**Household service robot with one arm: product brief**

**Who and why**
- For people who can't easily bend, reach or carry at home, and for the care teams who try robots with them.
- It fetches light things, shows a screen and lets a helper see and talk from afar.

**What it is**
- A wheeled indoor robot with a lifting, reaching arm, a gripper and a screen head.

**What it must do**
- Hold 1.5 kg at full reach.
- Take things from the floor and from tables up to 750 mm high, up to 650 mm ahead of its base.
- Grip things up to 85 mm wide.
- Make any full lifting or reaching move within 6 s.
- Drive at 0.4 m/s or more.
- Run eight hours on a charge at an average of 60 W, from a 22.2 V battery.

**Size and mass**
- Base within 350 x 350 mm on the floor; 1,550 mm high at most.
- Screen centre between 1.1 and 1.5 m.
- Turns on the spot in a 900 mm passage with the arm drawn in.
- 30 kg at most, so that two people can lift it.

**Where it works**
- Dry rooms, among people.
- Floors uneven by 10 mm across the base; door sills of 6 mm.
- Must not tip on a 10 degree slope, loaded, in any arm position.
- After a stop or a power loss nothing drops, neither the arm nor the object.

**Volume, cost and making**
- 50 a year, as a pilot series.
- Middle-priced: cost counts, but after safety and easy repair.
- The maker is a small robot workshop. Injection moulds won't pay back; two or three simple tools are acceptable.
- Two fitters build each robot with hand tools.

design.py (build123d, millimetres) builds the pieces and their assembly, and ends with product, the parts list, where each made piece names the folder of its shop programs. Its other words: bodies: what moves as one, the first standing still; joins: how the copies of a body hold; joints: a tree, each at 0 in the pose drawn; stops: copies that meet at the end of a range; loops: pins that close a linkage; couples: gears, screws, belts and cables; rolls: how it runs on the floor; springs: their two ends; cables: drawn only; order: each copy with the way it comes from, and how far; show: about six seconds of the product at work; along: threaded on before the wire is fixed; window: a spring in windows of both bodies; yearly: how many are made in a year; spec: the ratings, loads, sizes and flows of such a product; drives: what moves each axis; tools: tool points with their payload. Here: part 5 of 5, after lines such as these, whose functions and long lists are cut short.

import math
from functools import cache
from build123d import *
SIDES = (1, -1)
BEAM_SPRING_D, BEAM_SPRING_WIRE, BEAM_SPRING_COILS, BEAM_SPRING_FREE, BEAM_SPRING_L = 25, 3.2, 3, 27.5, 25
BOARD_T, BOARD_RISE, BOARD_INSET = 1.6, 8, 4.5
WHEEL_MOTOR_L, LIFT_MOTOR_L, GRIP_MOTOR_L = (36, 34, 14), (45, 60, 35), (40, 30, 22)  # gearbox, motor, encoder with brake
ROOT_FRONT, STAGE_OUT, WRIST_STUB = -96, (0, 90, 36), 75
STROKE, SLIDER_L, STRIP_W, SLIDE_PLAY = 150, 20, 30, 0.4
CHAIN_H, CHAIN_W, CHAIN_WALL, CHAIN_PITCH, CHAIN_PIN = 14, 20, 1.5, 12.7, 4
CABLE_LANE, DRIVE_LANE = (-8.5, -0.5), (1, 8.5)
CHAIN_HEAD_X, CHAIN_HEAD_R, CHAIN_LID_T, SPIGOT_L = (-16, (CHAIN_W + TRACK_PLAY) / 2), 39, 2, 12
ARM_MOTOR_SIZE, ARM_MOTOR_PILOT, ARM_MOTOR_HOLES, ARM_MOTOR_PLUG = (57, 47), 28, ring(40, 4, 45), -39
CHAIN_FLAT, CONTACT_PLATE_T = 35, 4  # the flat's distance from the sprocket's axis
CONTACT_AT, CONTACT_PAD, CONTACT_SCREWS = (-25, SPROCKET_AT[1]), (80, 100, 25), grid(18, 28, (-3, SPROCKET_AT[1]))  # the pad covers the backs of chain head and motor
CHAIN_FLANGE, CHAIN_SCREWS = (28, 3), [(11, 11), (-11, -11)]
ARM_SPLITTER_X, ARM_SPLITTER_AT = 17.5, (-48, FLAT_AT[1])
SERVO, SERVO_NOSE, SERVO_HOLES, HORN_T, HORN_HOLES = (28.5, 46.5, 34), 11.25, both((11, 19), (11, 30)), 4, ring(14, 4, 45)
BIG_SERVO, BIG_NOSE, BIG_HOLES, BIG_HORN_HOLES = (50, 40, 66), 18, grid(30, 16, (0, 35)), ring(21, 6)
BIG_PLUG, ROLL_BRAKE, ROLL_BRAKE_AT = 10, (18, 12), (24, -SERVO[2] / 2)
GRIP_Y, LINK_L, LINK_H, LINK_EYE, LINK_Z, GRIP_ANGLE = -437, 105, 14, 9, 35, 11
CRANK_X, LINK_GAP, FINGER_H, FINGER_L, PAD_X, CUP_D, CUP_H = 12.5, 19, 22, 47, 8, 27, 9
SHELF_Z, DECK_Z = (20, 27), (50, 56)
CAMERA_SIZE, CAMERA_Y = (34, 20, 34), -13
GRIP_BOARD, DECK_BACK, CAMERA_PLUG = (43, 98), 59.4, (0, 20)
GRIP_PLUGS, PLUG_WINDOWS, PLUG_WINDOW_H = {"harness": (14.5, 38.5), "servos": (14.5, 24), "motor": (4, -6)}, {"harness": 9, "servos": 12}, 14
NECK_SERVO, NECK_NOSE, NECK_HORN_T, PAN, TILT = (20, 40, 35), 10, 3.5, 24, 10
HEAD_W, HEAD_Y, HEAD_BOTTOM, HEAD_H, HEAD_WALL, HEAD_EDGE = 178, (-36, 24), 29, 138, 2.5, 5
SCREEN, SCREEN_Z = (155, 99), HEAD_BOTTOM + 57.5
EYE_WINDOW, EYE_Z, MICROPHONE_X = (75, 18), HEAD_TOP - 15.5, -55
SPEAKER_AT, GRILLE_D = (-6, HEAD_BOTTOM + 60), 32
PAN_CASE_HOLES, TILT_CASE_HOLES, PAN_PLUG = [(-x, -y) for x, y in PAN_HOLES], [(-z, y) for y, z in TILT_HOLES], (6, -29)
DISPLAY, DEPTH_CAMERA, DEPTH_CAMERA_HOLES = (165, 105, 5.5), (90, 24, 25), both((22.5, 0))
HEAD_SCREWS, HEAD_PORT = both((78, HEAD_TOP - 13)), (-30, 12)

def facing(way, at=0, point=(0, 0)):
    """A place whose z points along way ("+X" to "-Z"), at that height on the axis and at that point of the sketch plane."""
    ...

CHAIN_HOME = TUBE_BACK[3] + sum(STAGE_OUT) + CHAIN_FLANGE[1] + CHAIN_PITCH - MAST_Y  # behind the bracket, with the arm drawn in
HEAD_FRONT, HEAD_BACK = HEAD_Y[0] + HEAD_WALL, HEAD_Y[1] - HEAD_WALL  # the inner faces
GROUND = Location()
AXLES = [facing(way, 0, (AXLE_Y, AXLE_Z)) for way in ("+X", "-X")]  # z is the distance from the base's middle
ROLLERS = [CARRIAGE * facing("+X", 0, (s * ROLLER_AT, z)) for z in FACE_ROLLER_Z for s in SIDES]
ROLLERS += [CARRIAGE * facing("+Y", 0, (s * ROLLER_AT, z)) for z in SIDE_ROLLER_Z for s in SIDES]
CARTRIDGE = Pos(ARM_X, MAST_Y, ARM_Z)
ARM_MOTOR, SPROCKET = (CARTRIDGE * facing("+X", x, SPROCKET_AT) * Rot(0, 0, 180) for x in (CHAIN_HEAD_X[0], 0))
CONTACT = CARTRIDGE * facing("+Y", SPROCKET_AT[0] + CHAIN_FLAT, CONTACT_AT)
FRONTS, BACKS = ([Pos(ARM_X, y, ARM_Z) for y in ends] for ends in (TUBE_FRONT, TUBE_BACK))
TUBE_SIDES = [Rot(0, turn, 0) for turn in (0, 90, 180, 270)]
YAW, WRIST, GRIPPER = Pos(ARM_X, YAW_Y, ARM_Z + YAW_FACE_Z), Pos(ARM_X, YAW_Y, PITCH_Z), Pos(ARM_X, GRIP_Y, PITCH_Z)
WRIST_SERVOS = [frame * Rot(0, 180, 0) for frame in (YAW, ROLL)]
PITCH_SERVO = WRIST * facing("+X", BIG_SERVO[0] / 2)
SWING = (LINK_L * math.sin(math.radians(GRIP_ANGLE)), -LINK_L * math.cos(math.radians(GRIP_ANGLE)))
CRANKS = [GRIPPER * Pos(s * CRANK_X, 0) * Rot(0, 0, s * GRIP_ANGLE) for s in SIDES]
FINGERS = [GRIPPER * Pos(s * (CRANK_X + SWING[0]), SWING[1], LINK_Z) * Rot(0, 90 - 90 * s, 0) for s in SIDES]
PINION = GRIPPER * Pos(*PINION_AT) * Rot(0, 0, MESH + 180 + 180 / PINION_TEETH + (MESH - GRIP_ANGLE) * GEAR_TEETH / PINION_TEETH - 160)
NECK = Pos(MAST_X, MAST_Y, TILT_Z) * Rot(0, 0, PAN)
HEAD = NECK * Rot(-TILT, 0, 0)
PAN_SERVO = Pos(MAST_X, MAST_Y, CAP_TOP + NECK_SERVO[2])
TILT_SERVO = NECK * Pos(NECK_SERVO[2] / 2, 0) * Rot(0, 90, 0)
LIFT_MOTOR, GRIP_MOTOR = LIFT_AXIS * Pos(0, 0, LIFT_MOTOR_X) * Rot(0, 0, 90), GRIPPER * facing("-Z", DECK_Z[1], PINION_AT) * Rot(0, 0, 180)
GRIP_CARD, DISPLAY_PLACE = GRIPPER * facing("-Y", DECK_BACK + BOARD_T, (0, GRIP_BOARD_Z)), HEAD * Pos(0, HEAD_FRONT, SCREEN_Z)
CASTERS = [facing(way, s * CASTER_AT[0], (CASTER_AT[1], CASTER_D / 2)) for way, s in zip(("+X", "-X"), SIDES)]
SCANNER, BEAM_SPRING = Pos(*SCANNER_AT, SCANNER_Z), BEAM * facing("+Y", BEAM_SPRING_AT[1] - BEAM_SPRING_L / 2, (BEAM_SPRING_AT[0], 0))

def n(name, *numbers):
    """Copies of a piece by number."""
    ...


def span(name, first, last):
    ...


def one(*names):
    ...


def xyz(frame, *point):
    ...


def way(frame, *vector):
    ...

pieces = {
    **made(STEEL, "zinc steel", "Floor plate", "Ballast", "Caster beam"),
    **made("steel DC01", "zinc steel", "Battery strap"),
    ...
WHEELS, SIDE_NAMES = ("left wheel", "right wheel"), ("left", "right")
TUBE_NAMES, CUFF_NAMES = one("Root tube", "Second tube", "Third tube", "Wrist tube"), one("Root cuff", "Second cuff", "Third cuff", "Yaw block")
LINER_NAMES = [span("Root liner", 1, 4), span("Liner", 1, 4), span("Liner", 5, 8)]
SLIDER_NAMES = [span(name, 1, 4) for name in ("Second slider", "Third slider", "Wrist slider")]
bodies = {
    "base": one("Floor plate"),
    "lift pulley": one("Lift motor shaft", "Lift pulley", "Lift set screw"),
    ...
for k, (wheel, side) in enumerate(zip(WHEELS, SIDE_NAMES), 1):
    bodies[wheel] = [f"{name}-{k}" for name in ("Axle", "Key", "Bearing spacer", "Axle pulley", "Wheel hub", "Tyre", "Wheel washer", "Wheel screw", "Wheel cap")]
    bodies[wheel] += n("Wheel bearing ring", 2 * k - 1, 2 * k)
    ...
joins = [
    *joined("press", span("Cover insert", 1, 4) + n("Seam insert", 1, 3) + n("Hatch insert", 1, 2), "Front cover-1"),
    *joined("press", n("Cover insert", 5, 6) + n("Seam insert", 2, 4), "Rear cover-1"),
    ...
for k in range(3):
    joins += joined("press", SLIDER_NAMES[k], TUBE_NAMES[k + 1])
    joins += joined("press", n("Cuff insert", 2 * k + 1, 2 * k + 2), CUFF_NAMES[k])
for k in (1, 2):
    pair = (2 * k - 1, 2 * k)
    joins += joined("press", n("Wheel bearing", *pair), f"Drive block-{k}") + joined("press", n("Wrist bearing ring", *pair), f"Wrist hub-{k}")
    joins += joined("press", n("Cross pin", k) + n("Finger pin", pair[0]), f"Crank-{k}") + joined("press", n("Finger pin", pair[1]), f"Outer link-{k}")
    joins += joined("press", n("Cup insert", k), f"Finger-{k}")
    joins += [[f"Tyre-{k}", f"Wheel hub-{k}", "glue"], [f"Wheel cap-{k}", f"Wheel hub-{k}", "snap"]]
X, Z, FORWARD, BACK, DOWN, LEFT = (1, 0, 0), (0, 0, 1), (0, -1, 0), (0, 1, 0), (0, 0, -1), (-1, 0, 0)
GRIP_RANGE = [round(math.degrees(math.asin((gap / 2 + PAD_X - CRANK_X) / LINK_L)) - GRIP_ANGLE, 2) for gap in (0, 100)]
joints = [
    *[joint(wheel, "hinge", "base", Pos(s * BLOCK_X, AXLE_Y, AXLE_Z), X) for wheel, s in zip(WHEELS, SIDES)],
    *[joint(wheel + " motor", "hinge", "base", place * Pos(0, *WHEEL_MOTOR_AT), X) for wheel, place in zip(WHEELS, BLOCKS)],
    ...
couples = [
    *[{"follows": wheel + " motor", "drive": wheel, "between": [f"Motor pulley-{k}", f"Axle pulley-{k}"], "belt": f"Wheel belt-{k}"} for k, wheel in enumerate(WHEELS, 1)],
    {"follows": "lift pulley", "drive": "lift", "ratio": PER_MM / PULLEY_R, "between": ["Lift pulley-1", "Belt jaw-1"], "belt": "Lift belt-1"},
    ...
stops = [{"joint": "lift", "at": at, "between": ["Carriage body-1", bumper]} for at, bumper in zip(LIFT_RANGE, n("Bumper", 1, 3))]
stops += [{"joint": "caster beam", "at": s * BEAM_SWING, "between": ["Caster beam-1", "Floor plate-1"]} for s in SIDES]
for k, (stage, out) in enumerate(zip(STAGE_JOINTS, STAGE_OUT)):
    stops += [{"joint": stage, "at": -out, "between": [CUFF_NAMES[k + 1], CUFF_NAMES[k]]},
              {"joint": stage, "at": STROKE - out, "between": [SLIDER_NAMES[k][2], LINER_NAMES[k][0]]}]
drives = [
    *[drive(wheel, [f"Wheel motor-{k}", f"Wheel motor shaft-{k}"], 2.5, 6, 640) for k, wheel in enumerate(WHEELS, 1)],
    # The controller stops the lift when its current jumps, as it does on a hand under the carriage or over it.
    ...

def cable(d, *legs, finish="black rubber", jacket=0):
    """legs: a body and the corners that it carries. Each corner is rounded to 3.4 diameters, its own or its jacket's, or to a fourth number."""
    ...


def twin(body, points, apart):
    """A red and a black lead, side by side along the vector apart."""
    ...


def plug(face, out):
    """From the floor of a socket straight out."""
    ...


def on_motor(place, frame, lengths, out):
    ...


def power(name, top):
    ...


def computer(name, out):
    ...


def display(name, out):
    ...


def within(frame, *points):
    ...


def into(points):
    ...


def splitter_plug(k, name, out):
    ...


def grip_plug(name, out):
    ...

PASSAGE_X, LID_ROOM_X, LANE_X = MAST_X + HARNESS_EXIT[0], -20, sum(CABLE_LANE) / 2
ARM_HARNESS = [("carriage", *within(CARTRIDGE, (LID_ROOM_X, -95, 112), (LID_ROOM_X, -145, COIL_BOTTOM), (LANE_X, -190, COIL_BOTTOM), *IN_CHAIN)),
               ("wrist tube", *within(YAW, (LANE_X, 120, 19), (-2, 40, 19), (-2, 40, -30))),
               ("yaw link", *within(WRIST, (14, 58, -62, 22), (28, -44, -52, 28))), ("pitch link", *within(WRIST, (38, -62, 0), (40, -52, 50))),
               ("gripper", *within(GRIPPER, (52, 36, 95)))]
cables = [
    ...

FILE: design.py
    # Contact pad: under its plate's edge to the switch input of the arm motor's driver, and on by CAN
    cable(2.5, ("carriage", *plug(ARM_MOTOR * facing("+Y", ARM_MOTOR_SIZE[0] / 2 + 1.5, (0, ARM_MOTOR_PLUG)), 32),
                *within(CONTACT, *[(CHAIN_HEAD_X[0] + ARM_MOTOR_PLUG - CONTACT_AT[0], CONTACT_PAD[1] / 2 + low, CONTACT_PLATE_T + 7) for low in (12, 0)]))),

    # The push chain is one piece from its tail to the bracket. The run that it has paid out is drawn here, so that it follows the arm
    cable(10, ("carriage", xyz(CARTRIDGE, sum(DRIVE_LANE) / 2, CHAIN_HOME, 0)), ("wrist tube", xyz(BACKS[3], sum(DRIVE_LANE) / 2, CHAIN_FLANGE[1] + CHAIN_PITCH, 0)), finish="black plastic"),
    cable(5, ("carriage", *splitter_plug(1, "arm", ARM_SPLITTER_X - BOARD_T - LID_ROOM_X)), *ARM_HARNESS, ("gripper", *into(grip_plug("harness", 37)))),
    cable(3, ("carriage", *splitter_plug(1, "camera", 22), (*xyz(CARTRIDGE, LID_ROOM_X, -73, 80), 10)), *ARM_HARNESS,  # the camera's lead shares its jacket from plug to plug
          ("gripper", *within(GRIPPER, (42, 58, 170, 10), (33, 14, 146, 10), (40, -8, 120, 10)),
           *into(plug(GRIPPER * facing("+X", CAMERA_SIZE[0] / 2 - 4, (CAMERA_Y + CAMERA_PLUG[0], DECK_Z[1] + CAMERA_PLUG[1])), 30))), jacket=5),
    cable(2.5, ("gripper", *on_motor(GRIP_MOTOR, 32, GRIP_MOTOR_L, 10), *into(plug(GRIP_CARD * Pos(*GRIP_PLUGS["motor"], BOARD_T), 13)))),
    cable(3, ("gripper", *grip_plug("servos", 28), *within(GRIPPER, (56, 80, 96), (58, 86, 10))),  # roll servo
          ("pitch link", *within(WRIST, (54, -16, 10), (44, -34, 56)), *into(plug(WRIST_SERVOS[1] * facing("+Y", SERVO[1] - SERVO_NOSE - 4, (3, -SERVO[2] / 2)), 22)))),
    cable(2.5, ("pitch link", *plug(WRIST_SERVOS[1] * facing("+Y", SERVO[1] - SERVO_NOSE - 4, (-3, -SERVO[2] / 2)), 15), *within(WRIST, (-42, -40, 46), (-44, -10, -10))),  # pitch servo
          ("yaw link", *within(WRIST, (-42, 30, 0), (-22, 32, 7)), *into(plug(PITCH_SERVO * facing("+X", BIG_SERVO[1] / 2 - 4, (BIG_PLUG - 3, -BIG_SERVO[0] / 2)), 19)))),
    cable(2.5, ("yaw link", *plug(PITCH_SERVO * facing("+X", BIG_SERVO[1] / 2 - 4, (BIG_PLUG + 3, -BIG_SERVO[0] / 2)), 18), *within(WRIST, (16, 40, -24), (28, 54, -16), (20, 48, 18))),  # yaw servo
          ("wrist tube", *within(YAW, (3.5, 41, -34)), *into(plug(WRIST_SERVOS[0] * facing("+Y", SERVO[1] - SERVO_NOSE - 4, (-3.5, -SERVO[2] / 2)), 10)))),
    cable(3, ("base", *power("neck", 165), (56, -20, 165), (56, 20, 150), (PASSAGE_X, 66, 150), (PASSAGE_X, 111.5, 150), (PASSAGE_X, 111.5, 1140.5), (PASSAGE_X, 151, 1140.5),  # pan servo
              (48, 152, 1152), *into(plug(PAN_SERVO * facing("+Y", NECK_NOSE - 4, (0, -NECK_SERVO[2] / 2)), 20)))),
    cable(2.5, ("base", *plug(PAN_SERVO * facing("-X", 4 - NECK_SERVO[0] / 2, (-PAN_PLUG[0], PAN_PLUG[1])), 52), (-6, 98, 1218)),  # tilt servo
          ("neck", *within(NECK, (-26, 46, -14)), *into(plug(TILT_SERVO * facing("+Y", NECK_SERVO[1] - NECK_NOSE - 4, (0, -NECK_SERVO[2] / 2)), 20)))),
    cable(5, ("base", *computer("head", 17), (-3, 62, 163), (PASSAGE_X, 62, 163), (PASSAGE_X, 105.5, 162), (PASSAGE_X, 105.5, 1145), (PASSAGE_X, 186, 1145), (22, 152, 1198)),  # the head's harness
          ("head", *within(HEAD, (*HEAD_PORT, 2), (*HEAD_PORT, SCREEN_Z - 22)), display("harness", 0)[0])),
    cable(3, ("head", *display("camera", 24), *into(plug(HEAD * facing("+Y", HEAD_FRONT + DEPTH_CAMERA[2] - 4, (0, EYE_Z)), 18)))),
    *twin("head", [*display("microphone", 8), *into(plug(HEAD * facing("+Y", HEAD_FRONT + 5, (MICROPHONE_X, EYE_Z)), 18))], way(HEAD, 1, 0, 0)),
    *[lead for side, s in zip(SIDE_NAMES, SIDES)
      for lead in twin("head", [*display(side + " speaker", 12.5), xyz(HEAD, s * (HEAD_W / 2 - HEAD_WALL - 11), *SPEAKER_AT)], way(HEAD, 0, 0, 1))],
]


# ---------------------------------------------------------------- Order of assembly
def put(copies, side=None, travel=40, frame=GROUND):
    copies = [copies] if isinstance(copies, str) else copies
    return {"put": copies, "from": way(frame, *side), "travel": travel} if side else {"put": copies}


def put_both(name, count, frame=GROUND, travel=25):
    """Screws from both sides: the first half from +x."""
    return [put(span(name, 1, count // 2), X, travel, frame), put(span(name, count // 2 + 1, count), LEFT, travel, frame)]


def group(name, *steps):
    return {"group": name, "steps": list(steps)}


def put_bearing(name, k, side, travel, frame=GROUND):
    return put([f"{name}-{k}", f"{name} ring-{k}"], side, travel, frame)


def wheel_drive(k):
    out, back, at = Z, DOWN, AXLES[k - 1]
    return [
        group(f"wheel {k}", put(n("Wheel hub", k)), put(n("Tyre", k), out, 40, at)),
        group(f"belt {k}", put([f"Axle pulley-{k}", f"Motor pulley-{k}"]), {"put": n("Wheel belt", k), "in_place": "wound"}),
        group(f"drive {k}", put(n("Drive block", k)), put_bearing("Wheel bearing", 2 * k - 1, back, 20, at), put(n("Bearing spacer", k), out, 30, at),
              put_bearing("Wheel bearing", 2 * k, out, 20, at), put(n("Axle", k), back, 70, at), put(n("Key", k), X, 20, at),
              put([f"Wheel motor-{k}", f"Wheel motor shaft-{k}"], back, 45, at), put(span("Wheel motor screw", 4 * k - 3, 4 * k), out, 25, at),
              put(f"@belt {k}", out, 50, at), put(n("Pulley set screw", k), X, 20, at), put(f"@wheel {k}", out, 40, at), put(n("Wheel washer", k), out, 20, at), put(n("Wheel screw", k), out, 25, at)),
        put(f"@drive {k}", Z, 260), put(n("Drive block screw", 2 * k - 1, 2 * k), DOWN, 25)]


def roller_set(k):
    """The bearings are pressed in by their flanges. The washers stick to them with grease until the pin is through."""
    at = ROLLERS[k - 1]
    return group(f"roller {k}", put(n("Roller", k)), put_bearing("Roller bearing", 2 * k - 1, DOWN, 15, at), put(n("Roller spacer", k), Z, 40, at), put_bearing("Roller bearing", 2 * k, Z, 15, at),
                 put(n("Roller washer", 2 * k - 1), DOWN, 10, at), put(n("Roller washer", 2 * k), Z, 10, at))


def wrist_joint(k, housing, servo_name):
    """A block with its bearings, hub and servo."""
    at = WRIST_SERVOS[k - 1]
    return [group(f"hub {k}", put(n("Wrist hub", k)), put_bearing("Wrist bearing", 2 * k - 1, Z, 25, at), put_bearing("Wrist bearing", 2 * k, Z, 25, at)),
            group(housing.lower(), put(one(housing)), put(f"@hub {k}", DOWN, 70, at), put(one(servo_name + " servo", servo_name + " horn"), DOWN, 50, at),
                  put(span("Servo screw", 4 * k - 3, 4 * k), Z, 35, at))]


def tube_set(k):
    """A moving tube with its sliders."""
    steps = [put(TUBE_NAMES[k])]
    if k == 3:
        steps += [put(one("Chain anchor"), BACK), put(one("Chain bracket"), BACK, 20), put(n("Chain bracket screw", 1, 2), BACK, 20)]
    return group(f"tube {k}", *steps, *[put(copy, DOWN, 15, side) for copy, side in zip(SLIDER_NAMES[k - 1], TUBE_SIDES)])


def cuff_set(k):
    return group(f"cuff {k}", put(CUFF_NAMES[k]), put(n("Cuff insert", 2 * k + 1), X, 15), put(n("Cuff insert", 2 * k + 2), LEFT, 15))


def finger_set(k):
    at = FINGERS[k - 1]
    return group(f"finger {k}", put(n("Finger", k)), put(n("Cup insert", k), LEFT, 15, at), put(n("Cup", k), LEFT, 15, at))


def crank_set(k):
    return group(f"crank {k}", put(n("Gear shaft", k)), put(n("Crank", k), DOWN, 30), put(n("Cross pin", k), X, 20, CRANKS[k - 1]))


order = [
    put(one("Floor plate")),
    group("strap", put(one("Battery strap")), put("Battery pad-1", DOWN, 10)), put("@strap", Z), put(n("Strap screw", 1, 2), Z),
    group("beam", put(one("Caster beam")), put(one("Beam bush"), FORWARD, 25), put(one("Beam spring"), FORWARD, 30),
          *[put([f"Caster axle-{k}", f"Caster wheel-{k}"], Z, 25, at) for k, at in enumerate(CASTERS, 1)]),
    group("casters", put("Ballast-1"), put(one("Beam pin"), BACK), put("@beam", BACK), put("Ballast-2", BACK)),
    put("@casters", Z, 100), put(span("Ballast screw", 1, 4), DOWN),
    group("foot", put(one("Foot")), put(n("Seat pin", 1, 2), FORWARD, 25), put(one("Lift pulley"), BACK, 70), put(one("Lift motor", "Lift motor shaft"), LEFT, 50),
          put(span("Lift motor screw", 1, 4), LEFT, 150), put(one("Lift set screw"), BACK), put(n("Bumper", 1, 2), Z, 10), put(one("Home sensor"), LEFT, 20), put(one("Sensor screw"), LEFT, 25)),
    put("@foot", Z, 80), put(span("Foot screw", 1, 4), DOWN),
    put(one("Counterweight"), X, 70), put(n("Counterweight screw", 1, 2), X, 80),
    put("Motor driver-1", Z, 260), put(span("Driver screw", 1, 4), DOWN), put(n("Tray post", 1, 2), Z, 260), put(n("Post foot screw", 1, 2), DOWN),
    *wheel_drive(1), *wheel_drive(2),
    group("tray", put(one("Tray")), put(span("Standoff", 1, 12) + n("Bracket nut", 1, 2), DOWN, 15), put(span("Fan nut", 1, 4), BACK, 15), put(one("Tray grommet"), Z, 10),
          put(one("Computer", "Converter") + ["Motor driver-2"], Z), put(span("Unit screw", 1, 10), DOWN, 15), put(one("Fan"), FORWARD), put(span("Fan screw", 1, 4), FORWARD)),
    put("@tray", Z, 260), put(span("Tray screw", 1, 4) + n("Post top screw", 1, 2), Z, 170),
    put(one("Power board", "Controller board", "Splitter"), Z, 170), put(span("Board screw", 1, 12), Z, 170),
    group("scanner", put(one("Scanner bracket")), put(one("Laser scanner"), Z), put(span("Scanner screw", 1, 4), DOWN)),
    put("@scanner", Z, 170), put(n("Bracket screw", 1, 2), Z, 170),
    put(one("Mast"), Z, 120), put(one("Foot clamp"), BACK), put(span("Clamp screw", 1, 4), BACK),
    # The lift cable is taped round its post at a mark and let down the mast with it. Its bare ends are drawn out at the foot's window and the mast's slot.
    put(one("Cable post"), Z, 460), put(one("Cable post screw"), LEFT, 30),

    *[roller_set(k) for k in range(1, 9)],
    group("lid", put(one("Carriage lid")), put(["@roller 5", "@roller 7"], X), put(n("Roller pin", 3, 5), BACK, 70)),
    group("carriage", put(one("Carriage body")), put(one("Home magnet"), DOWN, 10), put(["@roller 6", "@roller 8"], LEFT), put(n("Roller pin", 4, 6), BACK, 70),
          put(n("Roller pin", 1, 2) + n("Rear roller pin", 1, 2), X, 70), put([f"@roller {k}" for k in range(1, 5)], X, 70),
          put(one("Root tube"), LEFT), put(span("Root screw", 1, 6), LEFT, 70), put(one("Belt jaw"), X, 70), put(span("Jaw screw", 1, 4), BACK, 25),
          put(span("Lid shim", 1, 4), X, 20), put("@lid", X), put(span("Lid screw", 1, 4), X)),
    put("@carriage", Z, 220), put(span("Roller set screw", 1, 4), BACK, 20),
    group("collar", put(one("Stop collar")), put(n("Bumper", 3, 4), DOWN, 10)), put("@collar", Z), *put_both("Collar screw", 4),
    # The shaft goes in while a tube can still back the first bearing's inner ring; the second bearing is pressed by both rings at once.
    group("idler", put(one("Idler pulley")), put_bearing("Idler bearing", 1, X, 15), put(one("Idler shaft"), X, 45), put_bearing("Idler bearing", 2, LEFT, 25),
          put(one("Idler sleeve"), LEFT, 20)),
    group("cap", put(one("Idler housing")), put(one("Pan servo", "Pan horn"), Z), put(span("Pan servo screw", 1, 4), DOWN, 70), put("@idler", DOWN, 60), put(n("Tension screw", 1, 2), Z, 80)),
    # The tension screws stay loose until the belt is clamped, and the grommets go round their cables last
    put("@cap", Z), *put_both("Housing screw", 4), put(one("Cap grommet"), BACK, 10), {"put": one("Lift belt"), "in_place": "threaded"},
    put(one("Belt plate"), BACK, 30), put(n("Belt plate screw", 1, 2), BACK, 25),

    # Each tube goes in from the front, bevels first, and its four liners after it.
    *[step for k in range(3) for step in (tube_set(k + 1), put(f"@tube {k + 1}", FORWARD, 320), put(LINER_NAMES[k], FORWARD, 220), cuff_set(k), put(f"@cuff {k}", FORWARD, 220),
                                          put(n("Cuff screw", 2 * k + 1), X, 15), put(n("Cuff screw", 2 * k + 2), LEFT, 15))],
    group("chain head", put(one("Chain head")), put(one("Arm motor", "Arm motor flange"), LEFT), put(span("Arm motor screw", 1, 4), X),
          put(one("Sprocket"), X), put(span("Sprocket screw", 1, 4), X)),
    put("@chain head", BACK), put(n("Chain head screw", 1, 2), Z, 20), put(n("Chain head screw", 3, 4), DOWN, 20),
    {"put": one("Inner cartridge"), "path": [[-20, 0, 0], [0, 0, 140]]}, put(span("Cartridge mount screw", 1, 4), LEFT, 60),
    put(one("Cable guide"), LEFT, 70), put(n("Cable guide screw", 1, 2), LEFT, 50), put("Splitter-2", LEFT, 50), put(span("Splitter screw", 1, 4), LEFT, 50),
    # The chain is pinned to its bracket before the last tube goes in, and is fed ahead of it, through the head into the track
    {"put": one("Push chain"), "in_place": "threaded"},
    put(one("Chain lid"), X, 20), put(span("Chain lid screw", 1, 4), X, 20),
    {"put": one("Outer cartridge"), "path": [[-15, 0, 0], [0, 0, 140]]}, put(span("Cartridge screw", 1, 4), LEFT, 50), put(one("Cartridge grommet"), LEFT, 10),
    put(one("Contact plate"), BACK, 20), put(span("Contact plate screw", 1, 4), BACK, 20), put(one("Contact pad"), BACK, 20),

    *wrist_joint(1, "Yaw block", "Wrist"), put("@yaw block", FORWARD, 80), *put_both("Yaw block screw", 6), put(one("End plate"), FORWARD), put(n("End plate screw", 1, 2), FORWARD),
    put(one("Yaw bracket"), DOWN), put(span("Hub screw", 1, 4), DOWN, 60), put(one("Pitch servo", "Pitch horn"), DOWN), *put_both("Pitch servo screw", 8),
    *wrist_joint(2, "Roll block", "Roll"),
    put("Pitch arm-1", X), put("Pitch arm-2", LEFT), put("Pitch cap-1", X), put("Pitch cap-2", LEFT), *put_both("Pitch horn screw", 12),
    put("@roll block", FORWARD, 80), *put_both("Pitch arm screw", 8),
    crank_set(1), crank_set(2), finger_set(1), finger_set(2),
    group("deck", put(one("Gripper deck")), put(n("Bush", 3, 4) + n("Pinion bush", 2), DOWN, 15), put(one("Gripper motor", "Gripper motor shaft"), Z), put(one("Wrist camera"), Z),
          put(span("Deck unit screw", 1, 6), DOWN), put(one("Pinion"), DOWN), put(one("Pinion set screw"), X, 15, PINION)),
    # The motor's lead is plugged in before the case goes on; harness, servos and camera are plugged in from outside, with the gripper on the wrist.
    group("gripper", put(one("Gripper frame")), put(n("Bush", 1, 2) + n("Pinion bush", 1) + n("Link pin", 1, 2), Z), put("@crank 1", Z), put("@crank 2", Z), put(n("Outer link", 1, 2), Z),
          put(one("Gear guard"), Z), *put_both("Guard screw", 2), put("@deck", Z), put(n("Deck screw", 1, 2), Z, 100),
          put(one("Gripper board"), BACK, 30), put(n("Gripper board screw", 1, 2), BACK, 20), put(one("Motor case"), Z, 110), *put_both("Case screw", 4),
          put(["@finger 1", "@finger 2"], FORWARD), put(span("Finger pin", 1, 4), Z)),
    put("@gripper", FORWARD), put(span("Hub screw", 5, 8), FORWARD, 80), put(one("Chin cover"), DOWN, 50), put(n("Chin screw", 1, 2), DOWN, 50),

    put(one("Neck bracket"), Z), put(span("Pan horn screw", 1, 4), Z), put(one("Tilt servo", "Tilt horn"), Z), *put_both("Tilt servo screw", 4, NECK),
    group("head lid", put(one("Head lid")), put(n("Keel insert", 1, 2), DOWN, 15, HEAD), put(span("Display pad", 1, 4), FORWARD, 10, HEAD),
          put(one("Depth camera"), FORWARD, 30, HEAD), put(n("Depth camera screw", 1, 2), BACK, 45, HEAD)),
    group("head", put(one("Head shell")), put(one("Display", "Microphone"), BACK, 70, HEAD), put(one("Head grommet"), DOWN, 10, HEAD),
          put(n("Speaker", 1, 2), BACK, 60, HEAD), put("@head lid", BACK, 70, HEAD),
          put(n("Head screw", 1, 2), BACK, 25, HEAD), put(one("Head yoke"), DOWN, 20, HEAD), put(n("Yoke screw", 1, 2), DOWN, 50, HEAD)),
    put("@head", Z, 40, HEAD), *put_both("Tilt horn screw", 8, HEAD),

    put(one("Carriage cover"), X, 90), put(span("Carriage cover screw", 1, 4), FORWARD, 20),
    group("front cover", put(one("Front cover")), put(span("Cover insert", 1, 4), DOWN, 15), put("Seam insert-1", X, 15), put(["Seam insert-3", *n("Hatch insert", 1, 2)], LEFT, 15),
          put(one("Power inlet", "Main switch rocker"), FORWARD)),
    put("@front cover", Z, 180),
    group("rear cover", put(one("Rear cover")), put(n("Cover insert", 5, 6), DOWN, 15), put("Seam insert-2", X, 15), put("Seam insert-4", LEFT, 15),
          put(one("Stop switch", "Stop button"), Z, 45), put(one("Stop switch nut"), DOWN, 40)),
    {"put": ["@rear cover"], "path": [[0, 0, 18], [0, 110, 0]]},
    *put_both("Seam screw", 4), put(span("Base cover screw", 1, 4) + n("Rear cover screw", 1, 2), DOWN, 20), put("Wheel cap-1", X), put("Wheel cap-2", LEFT),
    group("hatch", put(one("Battery hatch")), put("Battery pad-2", X, 10)), put(one("Battery"), LEFT, 190), put("@hatch", LEFT, 30), put(n("Hatch screw", 1, 2), LEFT, 20),
]

TOOL_POINT = xyz(GRIPPER, 0, SWING[1] - FINGER_L, LINK_Z)
product = {
    "name": "Household robot with a mast, one telescope arm and a screen head",
    "yearly": 50,
    "pieces": pieces,
    "bodies": bodies,
    "joins": joins,
    "joints": joints,
    "stops": stops,
    "loops": [{"between": [side + " link", side + " finger"], "at": xyz(place, LINK_GAP, 0, 0), "axis": list(Z)} for side, place in zip(SIDE_NAMES, FINGERS)],
    "couples": couples,
    "springs": [{"copy": "Beam spring-1", "from": ["base", xyz(BEAM_SPRING, 0, 0, 0)], "to": ["caster beam", xyz(BEAM_SPRING, 0, 0, BEAM_SPRING_L)], "window": True}],
    "rolls": {"along": list(FORWARD), "wheels": [[WHEELS[0], "Tyre-1"], [WHEELS[1], "Tyre-2"], ["left caster", "Caster wheel-1"], ["right caster", "Caster wheel-2"]]},
    "drives": drives,
    # With the lift at the top and the payload at full reach the robot tips forward at 6 degrees, or under 13 N more at the pads: that reach is for a level floor.
    # With the arm in, the casters' beam stays level to a side slope of 10 degrees; with the payload also swung 120 degrees aside, to 7, and its spring then gives by degrees until 10.
    # So the controller draws the arm in and points the gripper ahead before it drives, and stops lift and arm when its inertial sensor feels the base tilt.
    "tools": [{"on": "Gripper frame-1", "at": TOOL_POINT, "payload_kg": 1.5}],
    "cables": cables,
    "order": order,
    "show": [
        {"move": {"roll": 250, "head pan": -PAN, "head tilt": -45, "grip": GRIP_RANGE[1]}, "seconds": 1.2},
        {"move": {"lift": -420, "wrist pitch": -40}, "seconds": 1.4},
        {"move": {"arm stage 3": STROKE - STAGE_OUT[2]}, "seconds": 0.8},
        {"move": {"arm stage 2": STROKE - STAGE_OUT[1]}, "seconds": 0.4},
        {"move": {"arm stage 1": 60}, "seconds": 0.4},
        {"move": {"grip": -6}, "seconds": 0.5},
        {"move": {"lift": -200, "wrist pitch": 0, "head tilt": -10}, "seconds": 1.2},
        {"move": {"arm stage 3": -STAGE_OUT[2], "wrist yaw": 70, "wrist roll": 60, "head pan": 30}, "seconds": 1.3},
    ],
    "spec": {"grams": 26800, "volts": 22.2, "watts": 60, "run_hours": 8},
}
